**Hand-over: 10 t trackless transfer cart**

I visited a group of press shops and foundries. They move plate, moulds and castings between halls and want no rails or cables in the floor. They need a battery-driven flat cart that a person steers from beside it. They will take 40 a year, and their own maintenance crews will look after them.

**Load**
- 10 t, on a flat deck of at least 4.5 x 1.6 m, no higher than 750 mm.
- Heavy pieces stand on full-width bearers. Their centre can be 250 mm off the middle line sideways.

**Route**
- Gateways are 2.2 m wide, and the outermost corner must turn within a 7.5 m radius.
- Ramps of 4%, steps of 5 mm, dips of 20 mm under one wheel. No wheel may lift.
- 70 mm free under the cart.
- 20 to 30 m/min. It must steer fully loaded while standing, lock to lock in 10 s.

**Power**
- 48 V, to suit their chargers, which have 175 A two-pole connectors with a pilot contact.
- 6 kW of motors in all, and 4 hours of travel per charge.

**Control and safety**
- Radio control, with a corded pendant in reserve.
- Emergency stops to ISO 13850 on both sides, on the panel and on both controllers.
- A dead cart must be towable, but must not start again without its brake.
- Oily, dusty halls: electrics to IP54.

**Service**
- Empty mass up to 3.5 t, lifted by their 5 t cranes.
- Wearing parts from catalogues, changed with ordinary tools.

**Money and our shop**
- They expect to pay about 34,000 euros, so our works cost should stay under 25,000.
- We are plate fabricators with a machine shop. Nothing over 300 mm in diameter fits our lathe, and furnace work on welded parts goes outside.

The designer's answer:

## What the route and the load ask

1. **Wheel loads.** I allow 3 t for the cart. With 10 t on it, it weighs 127.5 kN, or 32 kN a wheel if shared evenly.
2. **Pull.** I take rolling resistance as 2%, or 2.6 kN. The 4% ramp adds 5.1 kN, so 7.7 kN must be available continuously. A 5 mm step under one axle asks 64 kN x 44.8/198 = 14.5 kN, or 17 kN with rolling, for a moment. On the ramp itself such a step asks 14.5 + 2.6 + 5.1 = 22 kN.

## Two wheels drive, two steer

3. **Layout.** Two fixed wheels drive at one end and two steer at the other, 3000 mm apart. Two driven wheels with castors would turn tighter. But a loaded castor with a wheel this size sweeps a circle of over 600 mm, and inside the deck's edge that cuts into the main girders. Four driven and steered wheels need four sets of gear, which the cost aim rules out.
4. **Wheels.** Bought polyurethane tyres of 406 x 150 mm carry 45 kN each. The gear case reaches 122 mm below the axle, so 70 mm of clearance needs a wheel of at least 384 mm.

## One motor for both drive wheels

5. **Motor and gearing.** One 4.5 kW motor drives through a bought 18:1 reducer, a 14:70 gear pair and a differential, 90:1 in all. Two wheel motors would double reducers, brakes and controllers. At 1500 rpm the cart runs at 21 m/min. A 15.25:1 reducer would give 25 m/min, but only 20 kN at a start, 2 short of a step on the ramp.
6. **Force.** 29 N m x 90 x 0.92 / 0.203 m = 11.8 kN continuously, and 23.6 kN at a start. At that peak the reducer passes 4802/5 = 960 N m of its 1100. The half shaft's 36 mm neck sees 2401 N m, or 259 MPa of shear, so it is induction-hardened 42CrMo4.
7. **Brake.** A spring-applied 50 N m brake on the motor holds 50 x 90 / 0.203 = 22.2 kN, against 5.1 kN on the ramp. One of 60 N m would load the reducer with 60 x 18 = 1080 N m, nearly all it may carry. Its hand release latches for towing and then opens both stop channels.
8. **Axle housing.** Tubes of 100 mm carry the hubs, so the half shafts take torque only. The wheel stands 315 mm outboard of its girder. At the worst 42 kN that is 13 kN m, or 197 MPa in the tube's 90 mm root if the frame's seats and the case took none of it. The weld to the case sees up to this with every load, so its fatigue life must be worked out before release.

## Keeping four wheels down

9. **Rocking axle.** The steering beam rocks 2.7 degrees each way on a 45 mm pin. A fixed beam would leave the floor's unevenness to the frame's twist.
10. **Buffers.** A free beam would leave all of an off-centre load to the drive wheels: 32 + 15 = 47 kN, too much for the tyres. A polyurethane buffer over each kingpin shares it. Past its preload one buffer gives 3 kN/mm x 650² = 22 kN m a degree. With the frame's twist estimated at 8.5, the worst drive wheel carries 42 kN. A 20 mm dip changes a wheel's load by about 3 kN, against 7 kN on each wheel of the empty cart.
11. **Blocked wheel.** Peak drive against one steered wheel makes 23.6 kN x 0.815 m = 19.2 kN m. The pin's brackets stand 157 mm apart, so each takes 123 kN sideways, on two 20 mm dowels at 196 MPa.

## Steering a loaded cart at rest

12. **Cylinder.** Scrubbing a 150 mm tyre under 32 kN takes about 1.2 kN m. Both wheels ask 2.4 kN m / 0.163 m = 15 kN of pull at full lock, and an estimated 20 kN with the linkage's uneven ratio. A 63/35 cylinder at 12 MPa pulls 25.8 kN and pushes 37.4.
13. **Travel.** Its 200 mm stroke turns the inner wheel 40 degrees each way, and the piston bottoms there, so stop bolts take only blows. At 5.5 l/min the slower stroke takes 7 s. The pump's 1.5 kW completes the 6 kW. Pilot check valves hold the setting, on a dead cart too. The power pack therefore has a hand pump behind the side hatch, and the valve's pins latch by hand. Lock to lock takes at most 31.2 cm² x 20 cm / 6 cm³ = 104 strokes, each of up to 12 MPa x 6 cm³ = 72 J, or 180 N over 0.4 m.

## A frame that locates itself

14. **Girders.** Two welded girders, 300 mm deep, stand 500 mm from the middle line. With the whole load on one bearer at mid-span, 250 mm off centre, one girder takes three quarters of it: 55 kN m over 719 cm³ gives 77 MPa. Rolled beams would need their ends cut and rewelded to rise, and a jig. Laser-cut S355 plates slot into each other. Two towing eyes at each end stand in line with the webs. If one alone took the 22 kN of a step on the ramp, its 600 mm² beside the pin would see 37 MPa of shear.
15. **Drive seats.** The cross member over the drive axle is also welded to both bottom flanges, because the outboard wheels twist the seats there.

## Energy and controls

16. **Battery.** Eight sealed 6 V, 250 Ah lead-acid blocks hold 12 kWh. Lithium would be lighter, but the mass limit doesn't need it and the price does not allow it. The rack hangs 50 mm below the girders, which leaves 37 mm between the posts and the hatch's ribs.
17. **Stops.** Two channels run in series through key switch, panel stop, pendant socket, side stops, brake-release switch and radio relay. Opening one drops contactor and brake and disables the motor controller.
18. **Cabinet.** The switchgear sits in one side of the cart behind a hinged panel and a door, both on hollow seals. A removable bar between them lets the whole backplate out.
19. **Cables and hoses.** They run inside the frame through grommets. The hoses have a slack loop at the cylinder.

## Making 40 a year

- **Frame:** laser-cut plate, with bottom flanges bent on the brake. The axle seats are faced after welding.
- **Gear case:** two identical sand-cast steel halves from one pattern. The flange is thicker than the wall that feeds it, so it is cast on chills. Splits and bearing seats are finished after the tubes are welded in.
- **Hubs:** ductile iron, cast and turned.
- **Wheel centres:** cast steel, 336.5 mm across, so they are milled.
- **Knuckles:** 42CrMo4 with welded arms, tempered and crack tested outside.
- **Pivot brackets:** 42CrMo4, bought quenched and tempered, then sawn and milled.
- **Gears and pins:** 16MnCr5, case hardened and ground.
- **Cabinet:** bent sheet, welded and powder coated.
- **Stop cups and sensor hoods:** sintered nylon, which needs no mould.
- **Bought:** motor, brake, reducer, bevel gears, bearings, seals, tyres, buffers, hydraulics and electrics.

## Assembly and service

1. Weld the frame upside down on its deck, machine the seats and paint. Hang the battery rack and fit the buffers.
2. Build the differential, press the bearing cups into the open case halves and close the case. Add reducer, motor, brake and hubs.
3. Build the steering axle, bolt both axles under the frame and mount the wheels.
4. Put the power pack in through the side hatch, then fit cabinet, lamps and stops.
5. Lower in the batteries and close the hatches.

Wheels, axles and batteries come off with ordinary spanners and hex keys. The kingpins and the rocking pin are greased through nipples.

## Check against the brief

The model that follows has none of the changes asked for below, and can't be released without them.

| Target | Verdict |
|---|---|
| 10 t, 250 mm off centre | To be tested: 42 kN on a 45 kN tyre, with the load midway between the axles and the frame's twist as estimated. A load 2 x 3/98.1 x 3000 = 183 mm nearer the drive axle uses up the last 3 kN, so the deck needs marks for its place |
| Deck | Met: 5000 x 1800, 650 high |
| 2.2 m gateway | Met: 1.83 m over the controls, 1.92 m at full lock |
| Turning radius 7.5 m | Met: 6.5 m at the deck's corner |
| Ramp and steps | Met by calculation on a dry floor for the ramp, 11.8 kN for 7.7, and for a step on the level, 23.6 for 17. To be tested for a step on the ramp itself, which asks 22 with a full load. That leaves under a tenth to spare on an assumed rolling resistance, and less with larger wheels, so a start against such a step must be tried with a full load. If it fails, motor and controller must give more torque |
| 20 mm dip | To be tested: it takes 3 kN of an empty wheel's 7, with the frame's twist as estimated |
| 70 mm clearance | Met on a level floor with new tyres: 81 mm. A drive wheel in a 20 mm dip lowers the gear case by 10 mm, so with worn or squeezed tyres it is missed there. The wheels must grow by twice the wear and squeeze allowed, which lifts the deck |
| Speed | Met: 21 m/min with new tyres, and still 20 when they are worn to 382 mm |
| Steering | 7 s; full lock under load to be tested |
| 48 V, 6 kW, charger | Met: 8 x 6 V, 4.5 + 1.5 kW, and a two-pole 175 A connector with a pilot contact |
| 4 hours of travel | Over 6 h at under 1.6 kW from 9.6 kWh usable; to be tested |
| Radio and pendant | Met: a radio handset, and a corded pendant for the panel's socket |
| ISO 13850 | Missed in colour: the red buttons stand on blue cups and a grey panel, and the ground behind them must be yellow. Both controllers are orange all over, and must be ordered with red stops on yellow. Their contact blocks must be ordered with positive opening. The stops' working is to be tested |
| IP54 | To be tested for the cabinet; missed outside it, where the charging connector's mouth, the side stops' contact blocks and the battery have no sealed housing. They need a sprung cap, sealed boxes and a closed, vented case. Motors, brake, valve, lamps, sensors, junction boxes and both controllers have no rating stated yet, and must be ordered to IP54 |
| Towing | Met by calculation: the brake releases by hand and then blocks a start, the eyes carry 22 kN at 37 MPa, and the hand pump sets the wheels before each bend with 180 N. A rigid A-shaped bar with 25 mm pins and the pump's lever must come with the cart, but aren't in the model yet. A plate beside the pump must give two rules. Tow at 21 m/min at most: at a walking pace of 60 the wheels turn the motor at 60/21 = 2.9 times its 1500 rpm, and its voltage can ruin the controller. Free both valve pins before the cart is switched on again: one left latched steers against the driver's command. A tow with a full load must be tried |
| 3.5 t empty | About 3.0 t; to be weighed. Four ribs take 4.75 t shackles under a spreader: if two bore 3.5 t alone, 17.2 kN on a 22 mm pin in 20 mm plate would be 39 MPa, for a yield of 345, so lifting is met |
| Catalogue wearing parts | Missed for the tyres, which are cast to order and pressed on; bearings, seals and bushes are standard sizes. The widths of new hub bearings can ask 0.7 mm more between them, so shim rings on the spacer set their play, where a spacer alone would have to be ground; spare rings come with the cart. Would the buyer keep spare wheels with tyres on? Hub bearings and bushes also need a hook spanner and a press: do the crews have them? |
| Works cost | Not costed: material, bought parts and hours must be added up against the 25,000 euros before release; served by one motor, lead-acid blocks, slotted plate and one case pattern |

Weak spots:
- With an open differential, one drive wheel on oil limits both pull and braking. It needs a lock that springs shut and is released with the brake, by hand too, and that the driver can keep shut on oil. One half shaft then takes all the torque, so the brake must be halved to 22.2/2 = 11 kN and the locked drive to 23.6/2 = 12 kN, against 5.1 and 7.7 on the ramp.
- At full lock the front tyres stand about 60 mm outside the deck. Each needs a foot guard that turns with it and ends in rubber near the floor. Would the buyer allow that rubber within the 70 mm kept free?
- The axle's bending opens the case split by an estimated 0.04 mm, below the oil. A groove therefore holds a thick bead of elastic sealant.
- A blocked wheel at peak drive brings an estimated 378 MPa to a pivot bracket's fillet. That needs a test. S355 this thick yields at 335, so the brackets are of quenched and tempered 42CrMo4, good for 650.

design.py (build123d, millimetres) builds the pieces and their assembly, and ends with product, the parts list, where each made piece names the folder of its shop programs. Its other words: bodies: what moves as one, the first standing still; joins: how the copies of a body hold; joints: a tree, each at 0 in the pose drawn; stops: copies that meet at the end of a range; loops: pins that close a linkage; couples: gears, screws, belts and cables; followers: pushed along until they touch; rolls: how it runs on the floor; cables: drawn only; order: each copy with the way it comes from, and how far; show: about six seconds of the product at work; along: threaded on before the wire is fixed; bends: pressed aside as the other moves; carries: the load of its use; yearly: how many are made in a year; spec: the ratings, loads, sizes and flows of such a product; turn: leaves its place by turning; drives: what moves each axis; tools: tool points with their payload; unit: two parts of one bought reducer or screw. Part 1 of 5:

FILE: design.py
"""Trackless battery transfer cart for 10 t: welded frame, one drive axle with a differential, one rocking axle steered by a cylinder.

The steered end is the front (-x). Copy 1 of a pair is the left one (-y), on the side of the hatch.
"""
import math

from build123d import *


# Deck and skirts
DECK_L, DECK_W, DECK_Z = 5000, 1800, 650
PLATE = 10  # deck, girder webs and cross members
UNDER = DECK_Z - PLATE
EDGE_BREAK = 0.5  # the free edges of the outer plates, the bottom flanges and the beam's flanges are ground to this chamfer before welding and painting
SIDE_Y, SIDE_T = 885, 8  # outer face and thickness of the side plates
SIDE_IN = SIDE_Y - SIDE_T
END_X, END_T, END_W, END_Z = 2490, 12, 1790, 355
END_IN = END_X - END_T
SKIRT_Z, KINK_X = 250, 2210
AXLE_X = 1500
ARCH_R, ARCH_FOOT_R, DRIVE_CROWN, STEER_CROWN = 250, 45, 448, 495
LIFT_X, LIFT_Z = 2015, 452
LIFT_OPENING, DOUBLER, DOUBLER_OPENING = (250, 205, 35), (390, 350, 35), (285, 238, 48)  # length, height, corner
DOUBLER_EDGE = 6  # a ground bevel, which the weld bead carries on down to the side plate
RIB_T, RIB_Y, RIB_Z = 20, 745, 300
GUSSET_TOP, GUSSET_FOOT = 310, 30
SHACKLE_D, SHACKLE_Y = 34, 840  # in the middle of the opening's height: a 4.75 t shackle swings up clear of its edges, to slings from a spreader
HATCH_GAP = 1.5
DECK_HATCH, DECK_HATCH_X, DECK_SCREWS = (860, 620, 20), -430, (790, 550)
HATCH_EYES = 500  # between two M12 holes for eye bolts, which flush set screws shut
HATCH_RIB, HATCH_RIB_END, HATCH_RIBS, HATCH_RIB_PITCH = (550, 40, 20), (50, 20), 4, 185  # length, depth and thickness; the ends are cut back, and guide the hatch into its ledge
DECK_LEDGE, DECK_LEDGE_OPENING = (920, 850), (810, 560, 40)  # it reaches from girder to girder; the opening's corners are cut off to hold the screws
CLAMP_WAY = (50, 604, 5)  # notches in the ledge let the battery clamps through
SIDE_HATCH, SIDE_HATCH_AT, SIDE_SCREWS = (750, 270, 35), (420, 475), (710, 220)
SIDE_LEDGE, SIDE_LEDGE_OPENING = (790, 310), (714, 234, 30)
HOOK_NOSE, HOOK_GAP, HOOK_PITCH = (10, 20), 3.5, 500  # with its screws out, the side hatch hangs on the ledge and can tilt 10 degrees

# Girders and cross members
GIRDER_Y, GIRDER_Z, FLANGE_W, FLANGE_T = 500, 340, 150, 15
TAPER_X, TAPER_ANGLE, TAPER_R, FLANGE_END = 1750, 10, 50, 2465  # the girders rise toward the ends
WEB_FOOT, WEB_HEAD = GIRDER_Z + FLANGE_T, UNDER - FLANGE_T
LAP_Z, SLOT_PLAY, KNEE_Y = 520, 0.5, 660  # webs and cross members slot into each other at LAP_Z
FLANGE_ROOM = 2.5  # each side of a top flange in the notches of the cross members, which its edges don't locate
CROSS_X = (-AXLE_X - 50, -AXLE_X + 50, -930, 900, AXLE_X)  # the first two are the axle members
BULKHEAD_X = (70, 480)
OUTRIGGERS = ((-470, -1), (-10, -1), (-470, 1), (480, 1))  # x and side
WINDOW = (520, 130, 490)  # length, height and level of the window in cross members
GROMMET_HOLE, GROMMET_BORE, GROMMET_D = 60, 50, 72
WAY_X, WAY_Y, END_WAY, POWER_Z, SIGNAL_Z = 352, 390, (2250, 560), 410, 520  # cable ways
SEAT_PLATE, SEAT_T = 25, 23  # the axle seats are faced on the welded frame
DRIVE_SEAT, DRIVE_BOLTS = (270, 136), (200, 70)
STEER_SEAT, SEAT_RIDGE, SEAT_CLAMPS = (240, 280), 90, (40, 180)  # a ridge is left between its faced lands, with holes that hold it on the mill and drain the box over it
STRINGER_Y, STRINGER_WAY = 125, 1850  # two stringers take the steering axle's push from its seat up to the deck; the front loom passes one of them
BUFFER_POST, BUFFER_PLATE = (90, 8), (90, 110, 20)  # square tube and its foot, between the two axle members
SHELF_W, SHELF_T, SHELF_R, SHELF_Y, SHELF_LIP, SHELF_HOLES_Y = 60, 6, 8, 545, 38, (700, 800)

# Wheels; z = 0 of wheels, hubs and axle tubes is the face that the wheel is bolted to
WHEEL_D, WHEEL_W, TRACK, WHEEL_TURN = 406, 150, 1630, 12
AXLE_Z = WHEEL_D / 2
BAND_D, BAND_BORE, TYRE_GRIP, RIM_BORE, RIM_DRAFT = 350, 336, 0.5, 324, 4
RIM_D = BAND_BORE + TYRE_GRIP
DISC_Y, DISC_T, DISC_FILLET, DISC_SEAT = 770, 20, 10, 274
RIM_IN = TRACK / 2 - WHEEL_W / 2 - DISC_Y
RIM_OUT = RIM_IN + WHEEL_W
WHEEL_RIBS, WHEEL_RIB_FOOT, WHEEL_RIB_TIP = 6, 12, 7
DRIVE_SPIGOT, STUD_CIRCLE, STUDS, STUD_HOLE, STUD_SEAT = 160, 230, 6, 22, 21
STEER_SPIGOT, BOLT_CIRCLE, WHEEL_BOLTS, BOLT_HOLE = 125, 165, 8, 15.5
SLIP, RUN, TIGHT = 0.1, 0.05, 0.09  # on the diameter: a spigot's play, a journal's play, a press fit
K6, N7 = 0.02, 0.03  # the grip of a shaft in a bearing, and of a housing on it
G6 = 0.02  # the play of a standing spindle in a wheel's bearings, whose cones slide on by hand
M6 = 0.015  # the grip of a dowel in a reamed hole
SPACER_PLAY, SPACER_WALL, SPACER_NOSE = 0.3, 4.5, 5  # the nut clamps both cones of a hub on a spacer
END_PLAY, SETTING_STOCK = 0.05, 0.9  # the second is the shim rings' height on a spacer's nose: the bearings' widths can ask 0.7 more than their nominal sizes, and rings are added to the hub's measure

# Taper roller bearings to ISO 355: bore, outside, width in all, of the inner ring, of the outer ring
B30207, B30208, B30211 = (35, 72, 18.25, 17, 15), (40, 80, 19.75, 18, 16), (55, 100, 22.75, 21, 18)
B30212, B30214 = (60, 110, 23.75, 22, 19), (70, 125, 26.25, 24, 21)
DRIVE_SHIM, STEER_SHIM = [(size[0] + SPACER_PLAY, size[0] + 2 * SPACER_WALL, SETTING_STOCK) for size in (B30212, B30208)]  # no wider than the spacer's nose, to clear the bearing's cage

# Involute splines to JIS D 2001, 20 degrees, fitting on their flanks; the shafts' roots are 0.3 deeper than it asks, as the hob cuts them
SPLINE_MODULE, SPLINE_SHIFT, SHAFT_SPLINE, PINION_SPLINE = 1.25, 0.8, 30, 26  # 40 x 30 x 1.25 and 35 x 26 x 1.25
SPLINE_TIP, HUB_DEPTHS = 0.1, (0.2, 0.8)  # a shaft's tips, and a hub's floor and tips, from the shifted pitch circle in modules
NECK_DEEP, NECK_L, NECK_R = 1.8, 12, 10  # the hob runs out in a neck with rounded ends

# Drive hub and axle tube
DRIVE_HUB_D, DRIVE_HUB_FLANGE, DRIVE_HUB_ENDS = 152, (270, 20), (-48, 102)
DRIVE_CONE_Z, DRIVE_CUP_Z, DRIVE_SEAL = -33, 45, (95, 125, 12)  # backs of the inner cone and the outer cup
TUBE_D, TUBE_BORE, TUBE_SPIGOT, TUBE_Y, TUBE_END, TUBE_THREAD = 100, 45, 90, 95, 88, 21
TUBE_RELIEF, TUBE_WASHER = (57, 4), (60.3, 80, 3)
FLANGE_CIRCLE, FLANGE_BOLTS, DRIVE_FLANGE_T, BOSS_D, BOSS_H = 130, 8, 12, 95, 22
FLANGE_NOSE, FLANGE_CAP = (70, 13), (60, 6)  # diameter and length of each
FLANGE_CAP_EDGE, FLANGE_CAP_MARK = 0.5, 8
CAP_Z = BOSS_H - FLANGE_CAP[1]
SHAFT_D, SHAFT_Y, SHAFT_GAP, SPLINE_L, CAGE_WAY = 42, 13, 0.5, 46, 45
SHAFT_CLIP = (37.5, 1.75, 4.4, 6, 5, 2.5, 5.6)  # DIN 471 for 40: groove, thickness, back, height and width of the lugs, their holes and their gap
CLIP_GROOVE, CLIP_ROOM = (4, 1.85), 54  # land and width; the circlip keeps the half shaft in its flange, clear of the cross pin
CLIP_Z = CAP_Z - SHAFT_GAP - sum(CLIP_GROOVE)
SHAFT_L = DISC_Y + DRIVE_HUB_ENDS[1] + CAP_Z - SHAFT_GAP - SHAFT_Y
SADDLE_T, SADDLE_TOP, SADDLE_R, SADDLE_PITCH, PAD_T = 20, 136, 68, 80, 22  # the pads are faced on the welded housing
PAD_Z = GIRDER_Z - SEAT_T - PAD_T

# Final drive, 70 : 14; z = 0 is the split of the case, z runs out along the axle
MODULE, RING_TEETH, PINION_TEETH, SHIFT, BACKLASH = 3, 70, 14, 0.3, 0.15
GEAR_CENTRES = MODULE * (RING_TEETH + PINION_TEETH) / 2
RING_W, RING_BORE, CAGE_CIRCLE, CAGE_BOLTS = 70, 140, 166, 8
CAGE_FLANGE, CAGE_ROOM, SIDE_GEAR_HUB, CROSS_PIN_D = (190, 13), (110, 36), (54, 16), 24
SPIDER_SEAT, CAGE_GAP = (48, 20, 6), 0.2  # width, depth and corner of the flat seats; the halves stay apart, to clamp the ring gear
CONE_Z, SHIM_T = 64, 1  # backs of the cones on cage and pinion; shims behind the cups set their play, and are chosen with slip-fit setting cups
PINION_W, PINION_COLLAR, PINION_ENDS, PINION_NECK = 72, (44, 8), (-84, 200), 133
BEVEL_CONE, SIDE_TEETH, SPIDER_TEETH = 52, 16, 10
CASE_R, CASE_NOSE_R, CASE_WALL, CASE_ROOM, CASE_BACK = 121, 80, 10, 68, 90
CASE_BOSS_R, CASE_TOP, CASE_FLANGE_T, CASE_DRAFT, CASE_EDGE = 72, 140, 16, 2, 17
CASE_BOLTS = [(138, 0)] + [(x, s * y) for x, y in ((90, 105), (-115, 105), (-208, 52)) for s in (1, -1)]
CASE_DOWELS, CASE_PLUG, SPOT_D, SPOT_DEEP = [(128, 55), (128, -55)], (0, -94), 26, 2
SEALANT_W, SEALANT_DEEP, SEALANT_LAND = 3, 1, 4  # a groove round the room in each split face keeps the sealant thick enough to stretch when the axle bends
INPUT_SEAL, INPUT_SEAL_Z = (35, 62, 7), 118
CASE_BORES = ((0, CONE_Z + B30211[2] + SHIM_T, B30211[1] - N7, TUBE_SPIGOT), (-GEAR_CENTRES, CONE_Z + B30207[2] + SHIM_T, B30207[1] - N7, INPUT_SEAL[1]))  # x, shoulder, cup seat, bore
REDUCER_SCREWS = [(x, s * y) for x, y in ((42, 46), (-21, 58)) for s in (1, -1)]  # from the pinion's axis
REDUCER_R, REDUCER_H, REDUCER_TOP, LAYSHAFT_X, MOTOR_X = 74, 145, 190, -70, -147
REDUCER_STAGES = (52 / 16, 72 / 13)
MOTOR_FLANGE, MOTOR_FLANGE_T, MOTOR_PILOT, MOTOR_CIRCLE, MOTOR_L = 180, 18, 114.3, 200, 245  # 180 servo frame
MOTOR_RPM, MOTOR_NM = 1500, 29
BRAKE_D, BRAKE_L, BRAKE_CIRCLE = 165, 66.3, 145
LEVER_Z, LEVER_L, LEVER_PULL, YOKE_W = 45, 230, 10, 20  # the brake's hand release
RELEASE_SWITCH, RELEASE_AT = (30, 24, 16), (-12, -84)  # on the back of the brake's coil
PLUNGER_AT, PLUNGER_D, PLUNGER_COLLAR, PLUNGER_TRAVEL = (-20, -86), 5, (8, 2), 5  # the latched yoke pushes it in by 3.5, which forces both contacts open
COWL_BORE, COWL_L, COWL_LAP, COWL_T = 210, 178, 60, 1.5  # it laps over the fins, and sends the air along them
COWL_SCREWS, COWL_LUG = (90, 210, 330), (16, 20)

# Steering axle; in the knuckle, z runs out along the spindle from the kingpin
KINGPIN_Y, KINGPIN_D, KINGPIN_L, LOCK_PIN_D = 650, 45, 196, 10
KNUCKLE_W, KNUCKLE_H, KNUCKLE_ENDS, SPINDLE_END, SPINDLE_THREAD, THREAD_RELIEF = 100, 90, (-45, 55), 204, (35, 21), (32.6, 3)
SPINDLE_WASHER = (35.3, 54, 4)
HUB_Z = DISC_Y - KINGPIN_Y
STEER_HUB_FLANGE, STEER_HUB_ENDS, STEER_HUB_NOSE, CAP_D, CAP_H = (200, 18), (-54, 84), 96, 82, 14
STEER_CONE_Z, STEER_CUP_Z, STEER_SEAL = -40, 45, (85, 110, 12)
THRUST_D, THRUST_H, WASHER_T, BUSH_D, BUSH_L = 73, 20, 1.5, 50, 40
THROAT = KNUCKLE_H + THRUST_H + WASHER_T + 0.5
PRONG, BEAM_W, FORK_BACK, FORK_THROAT, FORK_NOSE, THROAT_R = 45, 90, 180, 125, 42, 25
BEAM_H, BEAM_L = THROAT + 2 * PRONG, 2 * (KINGPIN_Y - FORK_BACK)
BEAM_Z = AXLE_Z + KNUCKLE_H / 2 + THRUST_H - THROAT / 2
PIN_OFFSET = BEAM_Z - AXLE_Z  # of a kingpin's cross hole from its middle
BEAM_FLANGE_T, BEAM_WEB_T, BEAM_WEB_X = 20, 15, 40
SLEEVE_D, SLEEVE_L = 75, THROAT - 2 * WASHER_T - 1
BRACKET_EAR, BRACKET_L, BRACKET_BOLTS = 30, 240, 180
BRACKET_DOWEL, BRACKET_DOWELS = (20, 40), 50  # two dowels in each bracket hold the axle square when one wheel meets a sill
DOWEL_IN_BRACKET, DOWEL_IN_SEAT = 22, 19  # both holes are blind, and shut the dowel in
BRACKET_CLAMPS = [(0, 45), (-45, 102), (45, 102)]  # holes that hold it while its eye is bored
BRACKET_H = WEB_FOOT - SEAT_T - BEAM_Z
PIN_CAP_D, PIN_CAP_T, PIN_CAP_SCREWS = 82, 4, 64
# Two buffers of 3 kN/mm give the beam 22 kN m a degree against the frame's 8.5: the wheels follow the floor, and both axles share a load that stands off centre
BUFFER, BUFFER_DISC, BUFFER_PRELOAD, BUFFER_SEAT = (100, 80), 5, 2, (100, 15)
SEAT_CORNER, SEAT_NIPPLE, SEAT_WAY = 20, 9, 53  # the seat's corners, and the depths of its nipple's thread and grease way
BUFFER_Z = BEAM_Z + BEAM_H / 2 + BUFFER_SEAT[1] - BUFFER_PRELOAD + BUFFER[1] + BUFFER_DISC
POST_L = UNDER - BUFFER_Z - BUFFER_PLATE[2]
ARM_X, ARM_IN, ARM_T, ARM_TIP, ARM_ROOT = 180, 45, 15, 25, (-32, 44)  # Ackermann arms; a pair on each knuckle holds the rod end's bolt in double shear
LUG_L, LUG_T, LUG_R, LUG_ROOT, LUG_GAP, CLEVIS_D = 120, 15, 30, (-15, 65), 36, 30
LUG_CANT = 36  # the rod's eye stands outside the kingpin, for a long arm where the cylinder pulls
ANCHOR_Y, CYLINDER_CLOSED, CYLINDER_STROKE, CYLINDER_PORTS, PORT_Z = -172, 417, 200, (66, 312), 47.5  # its whole stroke turns the inner wheel 40 degrees each way
ROD_END_L, ROD_END_W, ROD_END_IN, TIE_D, TIE_BORE, TIE_THREAD = 78, 25, 30, 32, 18, 40
TIE_L = 2 * (KINGPIN_Y - ARM_IN - ROD_END_L + ROD_END_IN)
BALL_SPACER = (20.1, 28, 3)  # hardened, one each side of the ball
BALL_BOLT, BALL_HEAD, BALL_NECK, BALL_THREAD = (20, 60), (30, 14), (13.2, 4.8), (16, 22)  # ISO 7379: diameter and length of shoulder, head, neck and threaded end
ARM_GAP = ROD_END_W + 2 * BALL_SPACER[2]
ARM_Z = (AXLE_Z - ARM_GAP / 2 - ARM_T, AXLE_Z + ARM_GAP / 2)  # the arms' undersides
STOP_X, STOP_Y, STOP_Z, STOP_THREAD = 58, 150, ARM_Z[0] + ARM_T / 2, 34  # stop bolts, from the kingpin; they stand clear at full stroke, and only take blows

# Battery and power pack
BLOCK, POST_Y, POST_D, POST_H = (183, 264, 248), 85, 18, 22  # 6 V traction blocks, the largest of size BCI GC2
LINK_D, LINK_Z, LINK_ARCH = 12, 16, 20  # the links leave the posts LINK_Z above the blocks, and arch over the clamps
BOOT, BOOT_SPOUT, BOOT_WALL, BOOT_GRIP = (30, 28), 30, 2.5, 0.6  # a rubber boot is stretched over each post, and shuts in the start of its cable
FUSE_BAR, FUSE_BAR_Z, FUSE_STUD, FUSE_LUG_Z = (44, 28, 8), 9, (8, 18), 30  # the fuse stands on a bar beside the plus post, under its own cover
TRAY_T, DRAIN_D, PACKING = 3, 12, (40, 4)  # foam, squeezed from 6, keeps the blocks apart and takes up their tolerance
BLOCK_PITCH = (BLOCK[0] + PACKING[1], BLOCK[1] + PACKING[1])
TRAY = (4 * BLOCK_PITCH[0] + PACKING[1] + 2 * TRAY_T, 2 * BLOCK_PITCH[1] + PACKING[1] + 2 * TRAY_T, 60)
BEARER, BEARER_L, CLAMP, ROD_Y = (80, 40, 5), 1000, (40, 596, 8), 283
HANGER_Y = 460  # each end of a bearer hangs on one bolt, and only one bearer is welded to the tray, so that the frame twists without the rack
TIES = [DECK_HATCH_X - BLOCK_PITCH[0], DECK_HATCH_X + BLOCK_PITCH[0]]
HANGER_SPACER = (14, 30, 50)  # bore, outside and length: the rack hangs so low that 30 of air or more lie between live parts and the hatch's ribs
RACK_Z = GIRDER_Z - HANGER_SPACER[2]
BLOCK_Z = RACK_Z + TRAY_T
PACK_AT, PACK_FEET = (420, -sum(SHELF_HOLES_Y) / 2), 360
PUMP_BLOCK, PUMP_Z, PUMP_PORTS, PUMP_SCREWS, VALVE_SCREWS = (90, 120, 160), 95, (60, 110), (100, 100), (31, 40.5)  # the valve's face is ISO 4401-03

# Cabinet; in it, x runs to the right of who faces it, y up, z from its back to its doors
BEZEL, CABINET_Z, SHEET = (830, 334), 437, 2
CABINET_IN, CABINET_DEEP, CABINET_FEET, CUT_OUT = (790, 294), 230, 500, (802, 305)
PIN_NOTCH = (28, 324)  # behind the bezel, so that a spanner can back out the pins of door and panel in place
SHELF_Z = CABINET_Z - CABINET_IN[1] / 2 - SHEET
CABINET_WAYS = [(x, z - CABINET_Z) for x in (-WAY_X, WAY_X) for z in (POWER_Z, SIGNAL_Z)]
CABINET_NUTS = [(s * CABINET_FEET / 2, y - SIDE_Y + CABINET_DEEP) for s in (-1, 1) for y in SHELF_HOLES_Y]
LEAF, LEAF_GAP, PIVOT = (390, 286, 15), 4, 10  # panel and door; the pins stand PIVOT inside their faces and edges
LEAF_X = CABINET_IN[0] / 2 - LEAF_GAP - LEAF[0] / 2
PIVOT_X = LEAF[0] / 2 - PIVOT
LOCK_X, TONGUE_GAP = 44, 0.3
TONGUE, TONGUE_RAMP, TONGUE_HUB = (48, 20, 4), (7, 3), 3  # its sloping edges draw the door onto the seal
ESCUTCHEON, LOCK_FLAP, LOCK_DOTS, LOCK_SEAM = (90, 30, 7), (80, 21), ((30, 7), (-24, 13)), 0.8  # seams round its flap, its rivet and its key cylinder
SEAL, SEAL_ENDS, SEAL_H, SEAL_R = (18, 24), ((-356, -26), (72, 356)), 260, 40  # section and middle lines of the seals in panel and door; pins, lock and tabs lie outside them
FRAME_T, FRAME_BACK, FRAME_LAP = 4, 23, 7  # the frame stands FRAME_BACK behind the leaves' faces, and squeezes their seals by 3
FRAME_WAY = (2 * (SEAL_ENDS[1][1] - FRAME_LAP), SEAL_H - 2 * FRAME_LAP, SEAL_R - FRAME_LAP)
MULLION, MULLION_HEAD = (118, 282), (166, 43)  # it lies flush in notches of the frame, and comes out for the backplate
MULLION_LUG, MULLION_SCREWS = (186, 22), (60, 268)
MULLION_X = (SEAL_ENDS[0][1] + SEAL_ENDS[1][0]) / 2
PANEL_TAB, TAB_X, TAB_SCREW = (46, 19), 7, (18, 132)  # two screws behind the door hold the panel shut; without them it swings open on its pins
ISOLATOR_AT, GAUGE_AT, STOP_AT = (-285, 48), (-193, 48), (-100, 48)
SOCKET_AT, KEY_AT, SELECTOR_AT = (-285, -48), (-193, -48), (-100, -48)
PANEL_HOLE, GAUGE_D, SOCKET_D, ISOLATOR_HOLE, ISOLATOR_SCREWS = 22.3, 52, 28, 14, 48  # IEC 60947-5-1 holes for the 22 mm devices
SOCKET_FLANGE, SOCKET_NOSE, BRIDGING_PLUG = (44, 4), (24, 12), (33, 20)  # width and height of each
LEGEND, LEGENDS = (36, 16, 1), ((ISOLATOR_AT, 42), (GAUGE_AT, 42), (STOP_AT, 26), (SOCKET_AT, 32), (KEY_AT, 26), (SELECTOR_AT, 26))  # a plate so far below each device
BACKPLATE, BACKPLATE_SCREWS, STANDOFF = (620, 242, 6), (596, 226), 12
GEAR_Z = STANDOFF + BACKPLATE[2]
CONTROLLER_AT, CONTACTOR_AT, FUSE_AT, CONVERTER_AT = (-190, 10), (10, -75), (200, -95), (200, -30)
BOARD_AT, RAIL_AT, RECEIVER_AT, RESISTOR_AT = (200, 65), (50, 65), (-52, 55), (-80, -100)
SAFETY_AT, PLC_AT = (2, RAIL_AT[1]), (60, RAIL_AT[1])
PUMP_FUSE_AT, STRIP_AT, END_WAY_AT = (-190, -100), (-190, 105), (68, 90)
CONTROLLER_FEET, CONTACTOR_FEET, FUSE_FEET, CONVERTER_FEET = (184, 134), (76, 0), (116, 0), (146, 0)
RAIL_FEET, RECEIVER_FEET, STRIP_FEET, RESISTOR_FEET = (110, 0), (0, 116), (156, 0), (52, 0)
CONTROLLER_STUDS, CONTROLLER_H = [(70, -50), (70, -10), (-65, -55), (-65, -30), (-65, -5)], 60  # B+, B-, U, V, W
BOARD, BOARD_STANDOFF = (160, 100, 1.6), 16
BOARD_SCREWS = [(x, y) for x in (-75, 0, 75) for y in (-45, 45)]
BOARD_POSTS = [(BOARD_AT[0] + x, BOARD_AT[1] + y) for x, y in BOARD_SCREWS]
OUTPUT_X, OUTPUT_Y = range(-55, 56, 22), 43  # terminals for contactor, brake, pump, two valve coils and lamps
INPUTS_AT, SUPPLY_AT, LOOP_AT = (-73, -18), (73, -28), (73, 4)
HOLDER_AT, HOLDER_PITCH, HOLDER_PEG = (49, -39), 22.5, 2.7  # holder of a 5 x 20 fuse
ENTRY_HOLE, ENTRY_D, ENTRY_LIP = 63, 70, 3  # M63 holes, for the cable entry plates and the filter vents
VENT_L, VENT_BORE, VENT_SLOT, VENT_SLOTS, VENT_NUT = 14, 57, (40, 4), 6, (75, 6)
# Each entry plate's x and z, and its cables with their place in it and their diameter
ENTRIES = {
    "Motor": ((WAY_X, POWER_Z), {"U": (8, -15, 12), "V": (8, 0, 12), "W": (8, 15, 12), "pump plus": (-8, -8, 7), "pump minus": (-8, 8, 7)}),
    "Battery": ((-WAY_X, POWER_Z), {"plus": (-8, 7, 12), "minus": (8, -7, 12)}),
    "Rear": ((WAY_X, SIGNAL_Z), {"rear": (3, 15, 9), "Hall": (10, -12, 6), "brake": (10, 2, 5), "release": (0, -20, 5), "starter": (-14, -8, 5), "coil A": (-4, 0, 5), "coil B": (-9, 8, 5)}),
    "Front": ((-WAY_X, SIGNAL_Z), {"front": (-3, 15, 9), "aerial": (0, -10, 3)}),
}
CHARGE_LEADS = ((7.5, 0, 12), (-7.5, 0, 12), (0, 10, 4))  # plus, minus and pilot, through the plate in the cabinet's rear end

# Fittings on the skirts
STOP_CUP_AT, CUP_FLANGE, CUP_W, CUP_DEEP, CUP_WALL, CUP_SCREWS = (2325, 497), 115, 86, 38, 3, 101
CHARGE_AT, CHARGE_HOLE, CHARGE_SHELF, CHARGE_SCREWS = (620, 505), (66, 32, 4), (70, 90, 8), (28.6, 50)
CHARGE_PLUG = (55, 80, 25)  # a 175 A battery connector, in the middle of its hole
LAMP_Y, LAMP_Z, LAMP_SCREWS = 690, 480, 64
HOOD, HOOD_Z, SENSOR_SCREWS, LEAD_HOLE = (80, 70, 66), 572, 44, 12
JUNCTION_Z, JUNCTION_SCREWS = 580, 124
TOW_EYE, TOW_HOLE, TOW_Z = (64, 90, 20), (26, 36), 555  # length, height and thickness; the hole and its distance from the end plate; in line with the girders' webs
AERIAL_AT, AERIAL_BASE = (-420, 540), (30, 14)  # under a girder, outside the steel cabinet
PENDANT_AT, RADIO_AT, HANDSET_TURN = (790, 690), (425, 690), (49, 61)

# ISO metric threads and their heads
PITCH = {3: 0.5, 4: 0.7, 5: 0.8, 6: 1, 8: 1.25, 10: 1.5, 12: 1.75, 14: 2, 16: 2, 20: 2.5}
HEXAGON = {5: (8, 3.5, 4.7), 6: (10, 4, 5.2), 10: (16, 6.4, 8.4), 12: (18, 7.5, 10.8), 14: (21, 8.8, 12.8), 16: (24, 10, 14.8), 20: (30, 12.5, 18)}  # across flats, head, nut
LOCK_NUT = {6: 7, 10: 11.4, 12: 14.4, 20: 24}  # height with the nylon ring
CLINCH = {5: (6.4, 8.7, 2), 6: (8.7, 11, 4)}  # hole, body, height
SOCKET_HEAD = {3: (5.5, 2.5), 4: (7, 3), 5: (8.5, 4), 6: (10, 5), 8: (13, 6), 10: (16, 8), 12: (18, 10)}  # diameter, key

UP = (Align.CENTER, Align.CENTER, Align.MIN)
DOWN = (Align.CENTER, Align.CENTER, Align.MAX)


def tan(degrees):
    return math.tan(math.radians(degrees))


def polar(radius, angle):
    return radius * math.cos(angle), radius * math.sin(angle)


def feet(spacing, at=(0, 0)):
    """The two or four screw places of a pattern about a point."""
    return sorted({(at[0] + i * spacing[0] / 2, at[1] + j * spacing[1] / 2) for i in (-1, 1) for j in (-1, 1)})


def section(*corners, edge=0):
    """Half section of a round piece from (diameter, z) corners, anticlockwise; edge chamfers its square outer corners."""
    points, outline = [Vector(d / 2, z) for d, z in corners], []
    for before, point, after in zip(points[-1:] + points, points, points[1:] + points[:1]):
        come, go = point - before, after - point
        if edge and point.X > 0 and come.normalized().cross(go.normalized()).Z > 0.999:
            size = min(edge, 0.4 * come.length, 0.4 * go.length)
            outline += [point - come.normalized() * size, point + go.normalized() * size]
        else:
            outline.append(point)
    with BuildSketch(Plane.XZ) as half:
        Polygon(*outline, align=None)
    return half.sketch


def tapped(d, depth):
    """A blind tapped hole down from z = 0, with the core hole two pitches deeper."""
    core, floor = d - PITCH[d], -depth - 2 * PITCH[d]
    with BuildPart() as hole:
        revolve(section((0, floor), (core, floor), (core, -depth), (d, -depth), (d, 0), (0, 0)), Axis.Z)
    return hole.part


def teeth(module, count, shift=0.0, backlash=0.0, depths=(1, 1.25)):
    """Outline of involute teeth, one of them on +x."""
    pitch, pressure = module * count / 2, math.radians(20)
    base, tip, root = pitch * math.cos(pressure), pitch + module * (depths[0] + shift), pitch - module * (depths[1] - shift)
    foot = max(base, root)

    def half(radius):
        roll = math.acos(min(base / radius, 1))
        return (module * (math.pi / 2 + 2 * shift * math.tan(pressure)) - backlash) / 2 / pitch + math.tan(pressure) - pressure - math.tan(roll) + roll

    step, tooth = 2 * math.pi / count, []
    for side in (-1, 1):
        if foot > root:
            tooth.append(Edge.make_line(polar(root, side * half(foot)), polar(foot, side * half(foot))))
        tooth.append(Edge.make_three_point_arc(*[polar(r, side * half(r)) for r in (foot, (foot + tip) / 2, tip)]))
    tooth.append(Edge.make_three_point_arc(*[polar(tip, side * half(tip)) for side in (-1, 0, 1)]))
    tooth.append(Edge.make_three_point_arc(*[polar(root, turn) for turn in (half(foot), step / 2, step - half(foot))]))
    face = Face(Wire([edge.rotate(Axis.Z, 360 * k / count) for k in range(count) for edge in tooth]))
    return face if face.normal_at().Z > 0 else -face


def spline_hole(count):
    return teeth(SPLINE_MODULE, count, SPLINE_SHIFT, depths=HUB_DEPTHS)


def spline_tips(count, hub=False):
    """Diameter over a shaft's teeth, or between those of its hub."""
    return SPLINE_MODULE * (count + 2 * (SPLINE_SHIFT + (-HUB_DEPTHS[1] if hub else SPLINE_TIP)))


def spline_gaps(count, start, end):
    """What the hob takes out of a shaft."""
    with BuildPart() as gaps:
        with BuildSketch(Plane.XY.offset(start)):
            Circle(spline_tips(count))
            add(teeth(SPLINE_MODULE, count, SPLINE_SHIFT, RUN), mode=Mode.SUBTRACT)
        extrude(amount=end - start)
    return gaps.part


def neck(count, start):
    """What is turned out of a shaft behind its spline; the floor begins at start."""
    with BuildPart() as ring:
        with BuildSketch(Plane.XZ), Locations((spline_tips(count) / 2 - NECK_DEEP, start - NECK_R)):
            RectangleRounded(3 * NECK_R, NECK_L + 2 * NECK_R, NECK_R, align=Align.MIN)
        revolve(axis=Axis.Z)
    return ring.part


def channel(width, depth, t):
    """Section of a sheet bent to a U, inner radius t, its back on y = 0."""
    with BuildSketch() as outer:
        Rectangle(width, depth, align=(Align.CENTER, Align.MIN))
        fillet(outer.vertices().group_by(Axis.Y)[0], 2 * t)
        with Locations((0, t)):
            RectangleRounded(width - 2 * t, 2 * depth, t, align=(Align.CENTER, Align.MIN), mode=Mode.SUBTRACT)
    return outer.sketch


def notch(t):
    """How far a pan's corners are cut back to relieve the bends."""
    return 2 * t + 0.5


def pan(length, width, depth, t):
    """A sheet with four flanges bent up."""
    with BuildPart() as tray:
        extrude(Plane.XZ * channel(length, depth, t), amount=width / 2 - notch(t), both=True)
        extrude(Plane.YZ * channel(width, depth, t), amount=length / 2 - notch(t), both=True)
    return tray.part


def cut_edges(plate):
    """The edges of a flat plate's outline and openings, on both faces; round holes are left out."""
    levels = plate.edges().group_by(Axis.Z)
    return [edge for edge in levels[0] + levels[-1] if not edge.is_closed]


# ---- Frame. Upright plates are drawn flat, with their height above the floor as y ----

def make_deck():
    length, width, corner = DECK_HATCH
    with BuildPart() as deck:
        with BuildSketch():
            RectangleRounded(DECK_L, DECK_W, 5)
            with Locations((DECK_HATCH_X, 0)):
                RectangleRounded(length + 2 * HATCH_GAP, width + 2 * HATCH_GAP, corner + HATCH_GAP, mode=Mode.SUBTRACT)
        extrude(amount=PLATE)
        chamfer(cut_edges(deck), EDGE_BREAK)
    return deck.part


def make_deck_hatch():
    with BuildPart() as hatch:
        with BuildSketch():
            RectangleRounded(*DECK_HATCH)
        extrude(amount=PLATE)
        chamfer(cut_edges(hatch), EDGE_BREAK)
        with Locations((0, 0, PLATE)), Locations(*feet(DECK_SCREWS)):
            CounterSinkHole(11 / 2, 22.4 / 2, counter_sink_angle=90)  # for ISO 10642 M10
        with Locations(*feet((HATCH_EYES, 0))):
            Hole(12 / 2)
    return hatch.part


def make_hatch_rib():
    """y = 0 lies on the hatch's underside."""
    (length, depth, t), (run, rise) = HATCH_RIB, HATCH_RIB_END
    with BuildPart() as rib:
        with BuildSketch():
            Polygon((0, 0), (0, -depth), (length / 2 - run, -depth), (length / 2, rise - depth), (length / 2, 0), align=None)
            mirror(about=Plane.YZ)
        extrude(amount=t)
    return rib.part


def ledge(outside, opening, screws, t, thread):
    with BuildPart() as ring:
        with BuildSketch():
            RectangleRounded(*outside, 20)
        extrude(amount=t)
        with BuildSketch() as way:
            Rectangle(*opening[:2])
            chamfer(way.vertices(), opening[2])
        extrude(amount=t, mode=Mode.SUBTRACT)
        with Locations(*feet(screws)):
            Hole(thread / 2)
    return ring.part


def make_deck_ledge():
    with BuildPart() as ring:
        add(ledge(DECK_LEDGE, DECK_LEDGE_OPENING, DECK_SCREWS, PLATE, 10))
        with BuildSketch(), Locations(*[(x - DECK_HATCH_X, 0) for x in TIES]):
            RectangleRounded(*CLAMP_WAY)
        extrude(amount=PLATE, mode=Mode.SUBTRACT)
    return ring.part


def make_side_ledge():
    return ledge(SIDE_LEDGE, SIDE_LEDGE_OPENING, SIDE_SCREWS, SIDE_T, 8)


def make_side_hatch():
    with BuildPart() as hatch:
        with BuildSketch():
            RectangleRounded(*SIDE_HATCH)
        extrude(amount=SIDE_T)
        chamfer(cut_edges(hatch), EDGE_BREAK)
        with Locations(*feet(SIDE_SCREWS)):
            Hole(9 / 2)
    return hatch.part


def make_hatch_hook():
    """x runs inward from the back of the hatch; y = 0 lies on the ledge."""
    (wide, long), throat = HOOK_NOSE, SIDE_T + HOOK_GAP
    with BuildPart() as hook:
        with BuildSketch() as sketch:
            Polygon((0, 0), (throat, 0), (throat, -long), (throat + wide, -long), (throat + wide, long), (0, long), align=None)
            fillet(sketch.vertices().group_by(Axis.X)[-1], wide / 2)
        extrude(amount=SIDE_T)
    return hook.part


def side_plate(stop_x):
    """What both sides share: tapered ends, wheel arches, lifting openings with their bars, and the place of a stop button."""
    with BuildPart() as side:
        with BuildSketch() as sketch:
            Polygon((-END_IN, UNDER), (-END_IN, END_Z), (-KINK_X, SKIRT_Z), (KINK_X, SKIRT_Z), (END_IN, END_Z), (END_IN, UNDER), align=None)
            with Locations((AXLE_X, DRIVE_CROWN - ARCH_R), (-AXLE_X, STEER_CROWN - ARCH_R)):
                Circle(ARCH_R, mode=Mode.SUBTRACT)
            fillet(sketch.vertices().group_by(Axis.Y)[0].sort_by(Axis.X)[1:-1], ARCH_FOOT_R)
            with Locations((LIFT_X, LIFT_Z), (-LIFT_X, LIFT_Z)):
                RectangleRounded(*LIFT_OPENING, mode=Mode.SUBTRACT)
                Rectangle(RIB_T, LIFT_OPENING[1])
            with Locations((stop_x, STOP_CUP_AT[1])):
                RectangleRounded(CUP_W + 1, CUP_W + 1, 8, mode=Mode.SUBTRACT)
        extrude(amount=SIDE_T)
        with Locations(*feet((CUP_SCREWS, CUP_SCREWS), (stop_x, STOP_CUP_AT[1]))):
            Hole(4 / 2)
    return side.part


def skirt_edges(side):
    """The cut edges of a side plate that aren't welded to the deck or the end plates."""
    return [edge for edge in cut_edges(side) if edge.center().Y < UNDER - 1 and abs(edge.center().X) < END_IN - 1]


def make_hatch_side():
    length, height, corner = SIDE_HATCH
    with BuildPart() as side:
        add(side_plate(-STOP_CUP_AT[0]))
        with BuildSketch(), Locations(SIDE_HATCH_AT):
            RectangleRounded(length + 2 * HATCH_GAP, height + 2 * HATCH_GAP, corner + HATCH_GAP)
        extrude(amount=SIDE_T, mode=Mode.SUBTRACT)
        chamfer(skirt_edges(side), EDGE_BREAK)
    return side.part


def make_cabinet_side():
    with BuildPart() as side:
        add(side_plate(STOP_CUP_AT[0]))
        with BuildSketch():
            with Locations((0, CABINET_Z)):
                RectangleRounded(*CUT_OUT, 4)
            with Locations(*[(-x, CABINET_Z) for x in pivots()]):
                RectangleRounded(*PIN_NOTCH, 4)
            with Locations(CHARGE_AT):
                RectangleRounded(*CHARGE_HOLE)
        extrude(amount=SIDE_T, mode=Mode.SUBTRACT)
        chamfer(skirt_edges(side), EDGE_BREAK)
    return side.part


def end_screws():
    return [*feet((2 * LAMP_Y, LAMP_SCREWS), (0, LAMP_Z)), *feet((SENSOR_SCREWS, 0), (0, HOOD_Z))]


def make_end_plate():
    with BuildPart() as end:
        with BuildSketch(), Locations((0, END_Z)):
            Rectangle(END_W, UNDER - END_Z, align=(Align.CENTER, Align.MIN))
        extrude(amount=END_T)
        chamfer([edge for edge in cut_edges(end) if edge.center().Y < UNDER - 1], EDGE_BREAK)
        with Locations((-LAMP_Y, LAMP_Z), (LAMP_Y, LAMP_Z), (0, HOOD_Z)):
            Hole(LEAD_HOLE / 2)
        with Locations(*end_screws()):
            Hole(6.6 / 2)
    return end.part


def make_towing_eye():
    """x runs outward from the end plate."""
    (long, high, t), (hole, out) = TOW_EYE, TOW_HOLE
    with BuildPart() as eye:
        with BuildSketch() as sketch:
            Rectangle(long, high, align=(Align.MIN, Align.CENTER))
            fillet(sketch.vertices().group_by(Axis.X)[-1], long - out)
        extrude(amount=t / 2, both=True)
        chamfer([edge for edge in cut_edges(eye) if edge.center().X > 1], EDGE_BREAK)
        with Locations((out, 0)):
            Hole(hole / 2)
    return eye.part


def make_lifting_doubler():
    with BuildPart() as doubler:
        with BuildSketch():
            RectangleRounded(*DOUBLER)
            RectangleRounded(*DOUBLER_OPENING, mode=Mode.SUBTRACT)
        extrude(amount=END_T)
        chamfer(doubler.edges().group_by(Axis.Z)[-1], DOUBLER_EDGE)
    return doubler.part


def make_lifting_rib():
    with BuildPart() as rib:
        with BuildSketch():
            with Locations((RIB_Y, RIB_Z)):
                Rectangle(SIDE_IN - RIB_Y, UNDER - RIB_Z, align=Align.MIN)
            with Locations((SHACKLE_Y, LIFT_Z)):
                Circle(SHACKLE_D / 2, mode=Mode.SUBTRACT)
        extrude(amount=RIB_T)
    return rib.part


def make_lifting_gusset():
    with BuildPart() as gusset:
        with BuildSketch():
            Polygon((-GUSSET_FOOT / 2, RIB_Z), (GUSSET_FOOT / 2, RIB_Z), (GUSSET_TOP / 2, UNDER), (-GUSSET_TOP / 2, UNDER), align=None)
        extrude(amount=END_T)
    return gusset.part


def taper_rise(x):
    return (x - TAPER_X) * tan(TAPER_ANGLE)


def make_girder_web():
    end = WEB_FOOT + taper_rise(END_IN)
    with BuildPart() as web:
        with BuildSketch() as sketch:
            Polygon((-END_IN, WEB_HEAD), (-END_IN, end), (-TAPER_X, WEB_FOOT), (TAPER_X, WEB_FOOT), (END_IN, end), (END_IN, WEB_HEAD), align=None)
            fillet(sketch.vertices().group_by(Axis.Y)[0], TAPER_R)
            with Locations(*[(x, LAP_Z) for x in (*CROSS_X, -LIFT_X, LIFT_X)]):
                Rectangle(PLATE + SLOT_PLAY, UNDER - LAP_Z, align=(Align.CENTER, Align.MIN), mode=Mode.SUBTRACT)
        extrude(amount=PLATE)
        with Locations(*[(s * x, z) for s in (-1, 1) for x, z in ((WAY_X, POWER_Z), (WAY_X, SIGNAL_Z), END_WAY)]):
            Hole(GROMMET_HOLE / 2)
    return web.part


def make_top_flange():
    with BuildPart() as flange:
        Box(2 * END_IN, FLANGE_W, FLANGE_T, align=UP)
    return flange.part


def hanger_holes():
    """Where the battery's bearers hang from a bottom flange; turned end for end, it serves the other side."""
    return [(s * x, GIRDER_Y - HANGER_Y) for s in (-1, 1) for x in TIES]


def make_bottom_flange():
    rise = FLANGE_T + taper_rise(FLANGE_END)
    with BuildPart() as flange:
        with BuildSketch(Plane.XZ):
            with BuildLine():
                FilletPolyline((-FLANGE_END, rise), (-TAPER_X, FLANGE_T), (TAPER_X, FLANGE_T), (FLANGE_END, rise), radius=TAPER_R)
                offset(amount=FLANGE_T, side=Side.RIGHT)
            make_face()
        extrude(amount=FLANGE_W / 2, both=True)
        chamfer(flange.faces().filter_by(Axis.Y).edges().filter_by_position(Axis.X, -FLANGE_END, FLANGE_END), EDGE_BREAK)
        with Locations(*hanger_holes()):
            Hole(13.5 / 2)
    return flange.part


def cross_section(window=True):
    """The whole cross section of the frame, notched for the girders' top flanges."""
    foot = GIRDER_Y + FLANGE_W / 2
    with BuildSketch() as sketch:
        Polygon((-SIDE_IN, UNDER), (-SIDE_IN, LAP_Z), (-KNEE_Y, LAP_Z), (-foot, WEB_FOOT), (foot, WEB_FOOT), (KNEE_Y, LAP_Z), (SIDE_IN, LAP_Z), (SIDE_IN, UNDER), align=None)
        with Locations((-GIRDER_Y, UNDER), (GIRDER_Y, UNDER)):
            Rectangle(FLANGE_W + 2 * FLANGE_ROOM, 2 * FLANGE_T, mode=Mode.SUBTRACT)
        if window:
            with Locations((0, WINDOW[2])):
                SlotOverall(*WINDOW[:2], mode=Mode.SUBTRACT)
        with Locations(*[(y, z) for y in (-WAY_Y, WAY_Y) for z in (POWER_Z, SIGNAL_Z)]):
            Circle(GROMMET_HOLE / 2, mode=Mode.SUBTRACT)
    return sketch.sketch


def slotted_member(outline, *slots):
    """A plate across the frame, slotted from below for each pair of plates that run along it."""
    with BuildPart() as member:
        with BuildSketch():
            add(outline)
            with Locations(*[(s * y, LAP_Z) for y in slots for s in (-1, 1)]):
                Rectangle(PLATE + SLOT_PLAY, LAP_Z, align=(Align.CENTER, Align.MAX), mode=Mode.SUBTRACT)
        extrude(amount=PLATE)
    return member.part


def make_cross_member():
    return slotted_member(cross_section(), GIRDER_Y)


def make_axle_member():
    return slotted_member(cross_section(window=False), GIRDER_Y, STRINGER_Y)


def make_stringer():
    """Stands on the steering seat, and runs under the deck from the end member to the first cross member."""
    front, rear, end, foot = PLATE / 2 - LIFT_X, CROSS_X[2] - PLATE / 2, WINDOW[2] + WINDOW[1] / 2, STEER_SEAT[0] / 2
    with BuildPart() as stringer:
        with BuildSketch():
            Polygon((front, UNDER), (front, end), (-AXLE_X - foot, WEB_FOOT), (foot - AXLE_X, WEB_FOOT), (rear, end), (rear, UNDER), align=None)
            with Locations(*[(x, LAP_Z) for x in CROSS_X[:2]]):
                Rectangle(PLATE + SLOT_PLAY, UNDER - LAP_Z, align=(Align.CENTER, Align.MIN), mode=Mode.SUBTRACT)
        extrude(amount=PLATE)
        with Locations((-STRINGER_WAY, JUNCTION_Z)):
            Hole(GROMMET_HOLE / 2)
    return stringer.part


def make_bulkhead():
    with BuildPart() as bulkhead:
        with BuildSketch():
            add(cross_section())
            Rectangle(2 * GIRDER_Y - PLATE, UNDER, align=(Align.CENTER, Align.MIN), mode=Mode.INTERSECT)
        extrude(amount=PLATE)
    return bulkhead.part


def make_outrigger():
    with BuildPart() as outrigger:
        with BuildSketch():
            add(cross_section())
            with Locations((GIRDER_Y + PLATE / 2, 0)):
                Rectangle(SIDE_IN, UNDER, align=Align.MIN, mode=Mode.INTERSECT)
        extrude(amount=PLATE)
    return outrigger.part


def make_end_member():
    with BuildPart() as member:
        with BuildSketch():
            add(cross_section())
            with Locations((0, LAP_Z)):
                Rectangle(2 * (GIRDER_Y - FLANGE_W / 2), WEB_HEAD - LAP_Z, align=(Align.CENTER, Align.MIN))
                Rectangle(2 * (RIB_Y - END_T), UNDER, align=(Align.CENTER, Align.MIN), mode=Mode.INTERSECT)
        extrude(amount=PLATE)
        with Locations((0, JUNCTION_Z)):
            Hole(20 / 2)  # way of the loom into the junction box
        with Locations(*feet((JUNCTION_SCREWS, 0), (0, JUNCTION_Z))):
            Hole(5 / 2)
    return member.part


def bolted_plate(size, t, spacing, hole):
    with BuildPart() as plate:
        with BuildSketch():
            RectangleRounded(*size, 10)
        extrude(amount=t)
        with Locations(*feet(spacing)):
            Hole(hole / 2)
    return plate.part


def make_drive_seat():
    return bolted_plate(DRIVE_SEAT, SEAT_T, DRIVE_BOLTS, 20)


def make_steering_seat():
    with BuildPart() as seat:
        add(bolted_plate(STEER_SEAT, SEAT_T, (THROAT + PRONG, BRACKET_BOLTS), 20))
        Box(SEAT_RIDGE, STEER_SEAT[1], SEAT_PLATE - SEAT_T, align=DOWN)
        with Locations(*feet((THROAT + PRONG, BRACKET_DOWELS))):
            Hole(BRACKET_DOWEL[0] / 2, DOWEL_IN_SEAT)
        with Locations(*feet(SEAT_CLAMPS)):
            Hole(6.6 / 2)
    return seat.part


def make_buffer_post():
    side, wall = BUFFER_POST
    with BuildPart() as post:
        with BuildSketch():
            RectangleRounded(side, side, 2 * wall)
            RectangleRounded(side - 2 * wall, side - 2 * wall, wall, mode=Mode.SUBTRACT)
        extrude(amount=POST_L)
    return post.part


def make_buffer_plate():
    return bolted_plate(BUFFER_PLATE[:2], BUFFER_PLATE[2], (0, 0), 16)


def make_shelf_bracket():
    """Hangs from a girder's flange to the side plate; x runs outward, z = 0 is the underside of its level part."""
    reach, middle = SIDE_IN - SHELF_Y, SHELF_T / 2
    with BuildPart() as bracket:
        with BuildSketch(Plane.XZ):
            with BuildLine():
                FilletPolyline((middle, GIRDER_Z - SHELF_Z + SHELF_T), (middle, middle), (reach - middle, middle), (reach - middle, SHELF_T - SHELF_LIP), radius=SHELF_R + middle)
            trace(line_width=SHELF_T)
        extrude(amount=SHELF_W / 2, both=True)
        with Locations(*[(y - SHELF_Y, 0) for y in SHELF_HOLES_Y]):
            Hole(6.6 / 2)
    return bracket.part

def make_charge_shelf():
    length, width, t = CHARGE_SHELF
    with BuildPart() as shelf:
        Box(length, width, t, align=UP)
        with Locations(*feet((CHARGE_SCREWS[0], 0), (0, width / 2 - CHARGE_SCREWS[1]))):
            Hole(6.6 / 2)
    return shelf.part


def make_battery_bearer():
    """Channel along x, its back up at z = 0."""
    width, depth, wall = BEARER
    with BuildPart() as bearer:
        with BuildSketch(Plane.YZ):
            Rectangle(width, depth, align=(Align.CENTER, Align.MAX))
            with Locations((0, -wall)):
                Rectangle(width - 2 * wall, depth, align=(Align.CENTER, Align.MAX), mode=Mode.SUBTRACT)
        extrude(amount=BEARER_L / 2, both=True)
        with Locations(*feet((2 * ROD_Y, 0))):
            Hole(11 / 2)
        with Locations(*feet((2 * HANGER_Y, 0))):
            Hole(13.5 / 2)
    return bearer.part


def make_hanger_spacer():
    return make_ring(*HANGER_SPACER)


def make_battery_tray():
    with BuildPart() as tray:
        add(pan(*TRAY, TRAY_T))
        Hole(DRAIN_D / 2)
    return tray.part


def make_battery_clamp():
    return bolted_plate(CLAMP[:2], CLAMP[2], (0, 2 * ROD_Y), 11)


# ---- Wheels ----

def wheel_casting(stock=0):
    """Rim, disc and ribs as they are cast, with stock on the rim's outside and edges."""
    low, high = RIM_IN - stock, RIM_OUT + stock
    waist = RIM_BORE - 2 * (RIM_OUT - DISC_T) * tan(RIM_DRAFT)
    lip, crown = RIM_D + 2 * stock, 2 * stock
    with BuildPart() as wheel:
        with BuildSketch(Plane.XZ) as half:
            Polygon(*[(d / 2, z) for d, z in ((0, 0), (waist + 4, 0), (RIM_BORE, RIM_IN), (RIM_BORE + stock / 3, low), (lip + crown / 2, low), (lip + crown, 0), (lip, high),
                                              (RIM_BORE + stock / 3, high), (RIM_BORE, RIM_OUT), (waist, DISC_T), (0, DISC_T))], align=None)
            fillet([v for v in half.vertices() if 0 < v.X < RIM_BORE / 2 - 1], DISC_FILLET)
        revolve(axis=Axis.Z)
        with BuildPart(mode=Mode.PRIVATE) as rib:
            with BuildSketch(Plane.XY.offset(DISC_T - 1)), Locations((DISC_SEAT / 2 + 3, 0)):
                Rectangle((RIM_BORE - DISC_SEAT) / 2, WHEEL_RIB_FOOT, align=(Align.MIN, Align.CENTER))
            with BuildSketch(Plane.XY.offset(RIM_OUT - 6)), Locations((RIM_BORE / 2 - 2, 0)):
                Rectangle(5, WHEEL_RIB_TIP, align=(Align.MIN, Align.CENTER))
            loft(ruled=True)
        with PolarLocations(0, WHEEL_RIBS, start_angle=180 / WHEEL_RIBS):
            add(rib.part)
    return wheel.part


def wheel_centre(spigot, circle, count, hole):
    with BuildPart() as wheel:
        add(wheel_casting())
        Hole(spigot / 2)
        circles = wheel.edges().filter_by(GeomType.CIRCLE)
        chamfer([e for e in circles if e.radius > RIM_D / 2 - 1 and abs(e.center().Z) > 1 or abs(e.radius - spigot / 2) + abs(e.center().Z) < 0.01], 1)
        with PolarLocations(circle / 2, count):
            Hole(hole / 2)
    return wheel.part


def make_drive_wheel():
    return wheel_centre(DRIVE_SPIGOT, STUD_CIRCLE, STUDS, STUD_HOLE)


def make_steered_wheel():
    return wheel_centre(STEER_SPIGOT, BOLT_CIRCLE, WHEEL_BOLTS, BOLT_HOLE)


def make_tyre_band():
    bore = RIM_D - TIGHT  # it comes with BAND_BORE, and is drawn as stretched over the rim
    with BuildPart() as band:
        revolve(section((bore, RIM_IN), (BAND_D, RIM_IN), (BAND_D, RIM_OUT), (bore, RIM_OUT)), Axis.Z)
    return band.part


def make_tyre():
    with BuildPart() as tyre:
        revolve(section((BAND_D, RIM_IN), (WHEEL_D, RIM_IN + 3), (WHEEL_D, RIM_OUT - 3), (BAND_D, RIM_OUT)), Axis.Z)
        fillet(tyre.edges().filter_by(GeomType.CIRCLE).group_by(SortBy.RADIUS)[-1], 6)
    return tyre.part


# ---- Drive axle ----

def make_drive_hub():
    (inner, outer), (flange, t), cup = DRIVE_HUB_ENDS, DRIVE_HUB_FLANGE, DRIVE_CONE_Z + B30214[2]
    large, small = B30214[1] - N7, B30212[1] - N7
    with BuildPart() as hub:
        revolve(section((large, inner), (DRIVE_HUB_D, inner), (DRIVE_HUB_D, -t - 4), (DRIVE_HUB_D + 8, -t), (flange, -t), (flange, 0), (DRIVE_SPIGOT - SLIP, 0),
                        (DRIVE_SPIGOT - SLIP, DISC_T + 2), (DRIVE_HUB_D, DISC_T + 12), (DRIVE_HUB_D, outer), (small, outer), (small, DRIVE_CUP_Z),
                        (B30212[1] - 12, DRIVE_CUP_Z), (B30212[1] - 12, DRIVE_CUP_Z - 10), (B30214[1] - 13, cup), (large, cup), edge=1), Axis.Z)
        with PolarLocations(STUD_CIRCLE / 2, STUDS):
            Hole(STUD_SEAT / 2)
        with Locations((0, 0, outer)), PolarLocations(FLANGE_CIRCLE / 2, FLANGE_BOLTS):
            add(tapped(10, 22), mode=Mode.SUBTRACT)
    return hub.part


def make_axle_tube():
    root, shoulder, thread = TUBE_Y - DISC_Y, CASE_TOP - DISC_Y, B30212[0]  # M60 x 2; class 6g leaves it 0.04 small, so the cone slides over it
    large, small, step, (relief, wide) = B30214[0] - G6, B30212[0] - G6, TUBE_END - TUBE_THREAD, TUBE_RELIEF
    with BuildPart() as tube:
        revolve(section((TUBE_BORE, root), (TUBE_SPIGOT - RUN, root), (TUBE_SPIGOT - RUN, shoulder), (TUBE_D, shoulder), (TUBE_D, DRIVE_CONE_Z - 32), (DRIVE_SEAL[0], DRIVE_CONE_Z - 25),
                        (DRIVE_SEAL[0], DRIVE_CONE_Z), (large, DRIVE_CONE_Z), (large, 0), (small, DRIVE_CUP_Z - 10),
                        (small, step), (thread, step + wide), (thread, TUBE_END), (TUBE_BORE, TUBE_END), edge=1), Axis.Z)
        revolve(section((relief, step), (thread + 1, step), (thread + 1, step + wide), (relief, step + wide)), Axis.Z, mode=Mode.SUBTRACT)
    return tube.part


def spacer(inner, outer, cone, cup, land, stock):
    """Between the cones of a hub's two bearings, with stock on each end: cone and cup are the backs of the inner cone and the outer cup, land is the length that rides on the large seat."""
    low, high = cone + inner[3], cup + outer[2] - outer[3] + END_PLAY - SETTING_STOCK
    large, small = inner[0] + SPACER_PLAY, outer[0] + SPACER_PLAY
    wide, narrow = inner[0] + 2 * SPACER_WALL, outer[0] + 2 * SPACER_WALL
    with BuildPart() as sleeve:
        revolve(section((large, low - stock), (wide, low - stock), (wide, low + land), (narrow, high - SPACER_NOSE), (narrow, high + stock), (small, high + stock),
                        (small, high - SPACER_NOSE), (large, low + land), edge=0.5 + stock), Axis.Z)
    return sleeve.part


def make_drive_spacer(stock=0):
    return spacer(B30214, B30212, DRIVE_CONE_Z, DRIVE_CUP_Z, 16, stock)


def make_axle_saddle():
    with BuildPart() as saddle:
        with BuildSketch():
            Circle(SADDLE_R)
            Rectangle(SADDLE_TOP, PAD_Z - AXLE_Z, align=(Align.CENTER, Align.MIN))
            Circle(TUBE_D / 2 + 0.2, mode=Mode.SUBTRACT)
        extrude(amount=SADDLE_T)
    return saddle.part


def make_axle_pad():
    return bolted_plate(DRIVE_SEAT, PAD_T, DRIVE_BOLTS, 22)


def half_shaft_blank():
    tips, inner = spline_tips(SHAFT_SPLINE), SPLINE_L + NECK_L
    with BuildPart() as blank:
        revolve(section((0, 0), (tips, 0), (tips, SPLINE_L), (SHAFT_D, inner), (SHAFT_D, SHAFT_L - inner), (tips, SHAFT_L - SPLINE_L), (tips, SHAFT_L), (0, SHAFT_L), edge=1), Axis.Z)
    return blank.part


def make_half_shaft():
    """Both ends are alike."""
    land, wide = CLIP_GROOVE
    with BuildPart() as shaft:
        add(half_shaft_blank())
        for start in (SPLINE_L, SHAFT_L - SPLINE_L - NECK_L):
            add(neck(SHAFT_SPLINE, start), mode=Mode.SUBTRACT)
        with Locations((0, 0, land), (0, 0, SHAFT_L - land - wide)):
            add(make_ring(SHAFT_CLIP[0], SHAFT_D, wide), mode=Mode.SUBTRACT)
        for start in (0, SHAFT_L - SPLINE_L):
            add(spline_gaps(SHAFT_SPLINE, start, start + SPLINE_L), mode=Mode.SUBTRACT)
    return shaft.part


def drive_flange_blank():
    spigot, bore, (nose, long), cap = B30212[1] - SLIP, spline_tips(SHAFT_SPLINE, hub=True), FLANGE_NOSE, FLANGE_CAP[0]
    with BuildPart() as blank:
        revolve(section((bore, -long), (nose, -long), (nose, -3), (spigot, -3), (spigot, 0), (DRIVE_HUB_D, 0), (DRIVE_HUB_D, DRIVE_FLANGE_T), (BOSS_D, DRIVE_FLANGE_T),
                        (BOSS_D - 4, BOSS_H - 3), (BOSS_D - 12, BOSS_H), (cap, BOSS_H), (cap, CAP_Z), (CLIP_ROOM, CAP_Z), (CLIP_ROOM, CLIP_Z), (bore, CLIP_Z), edge=0.6), Axis.Z)
    return blank.part
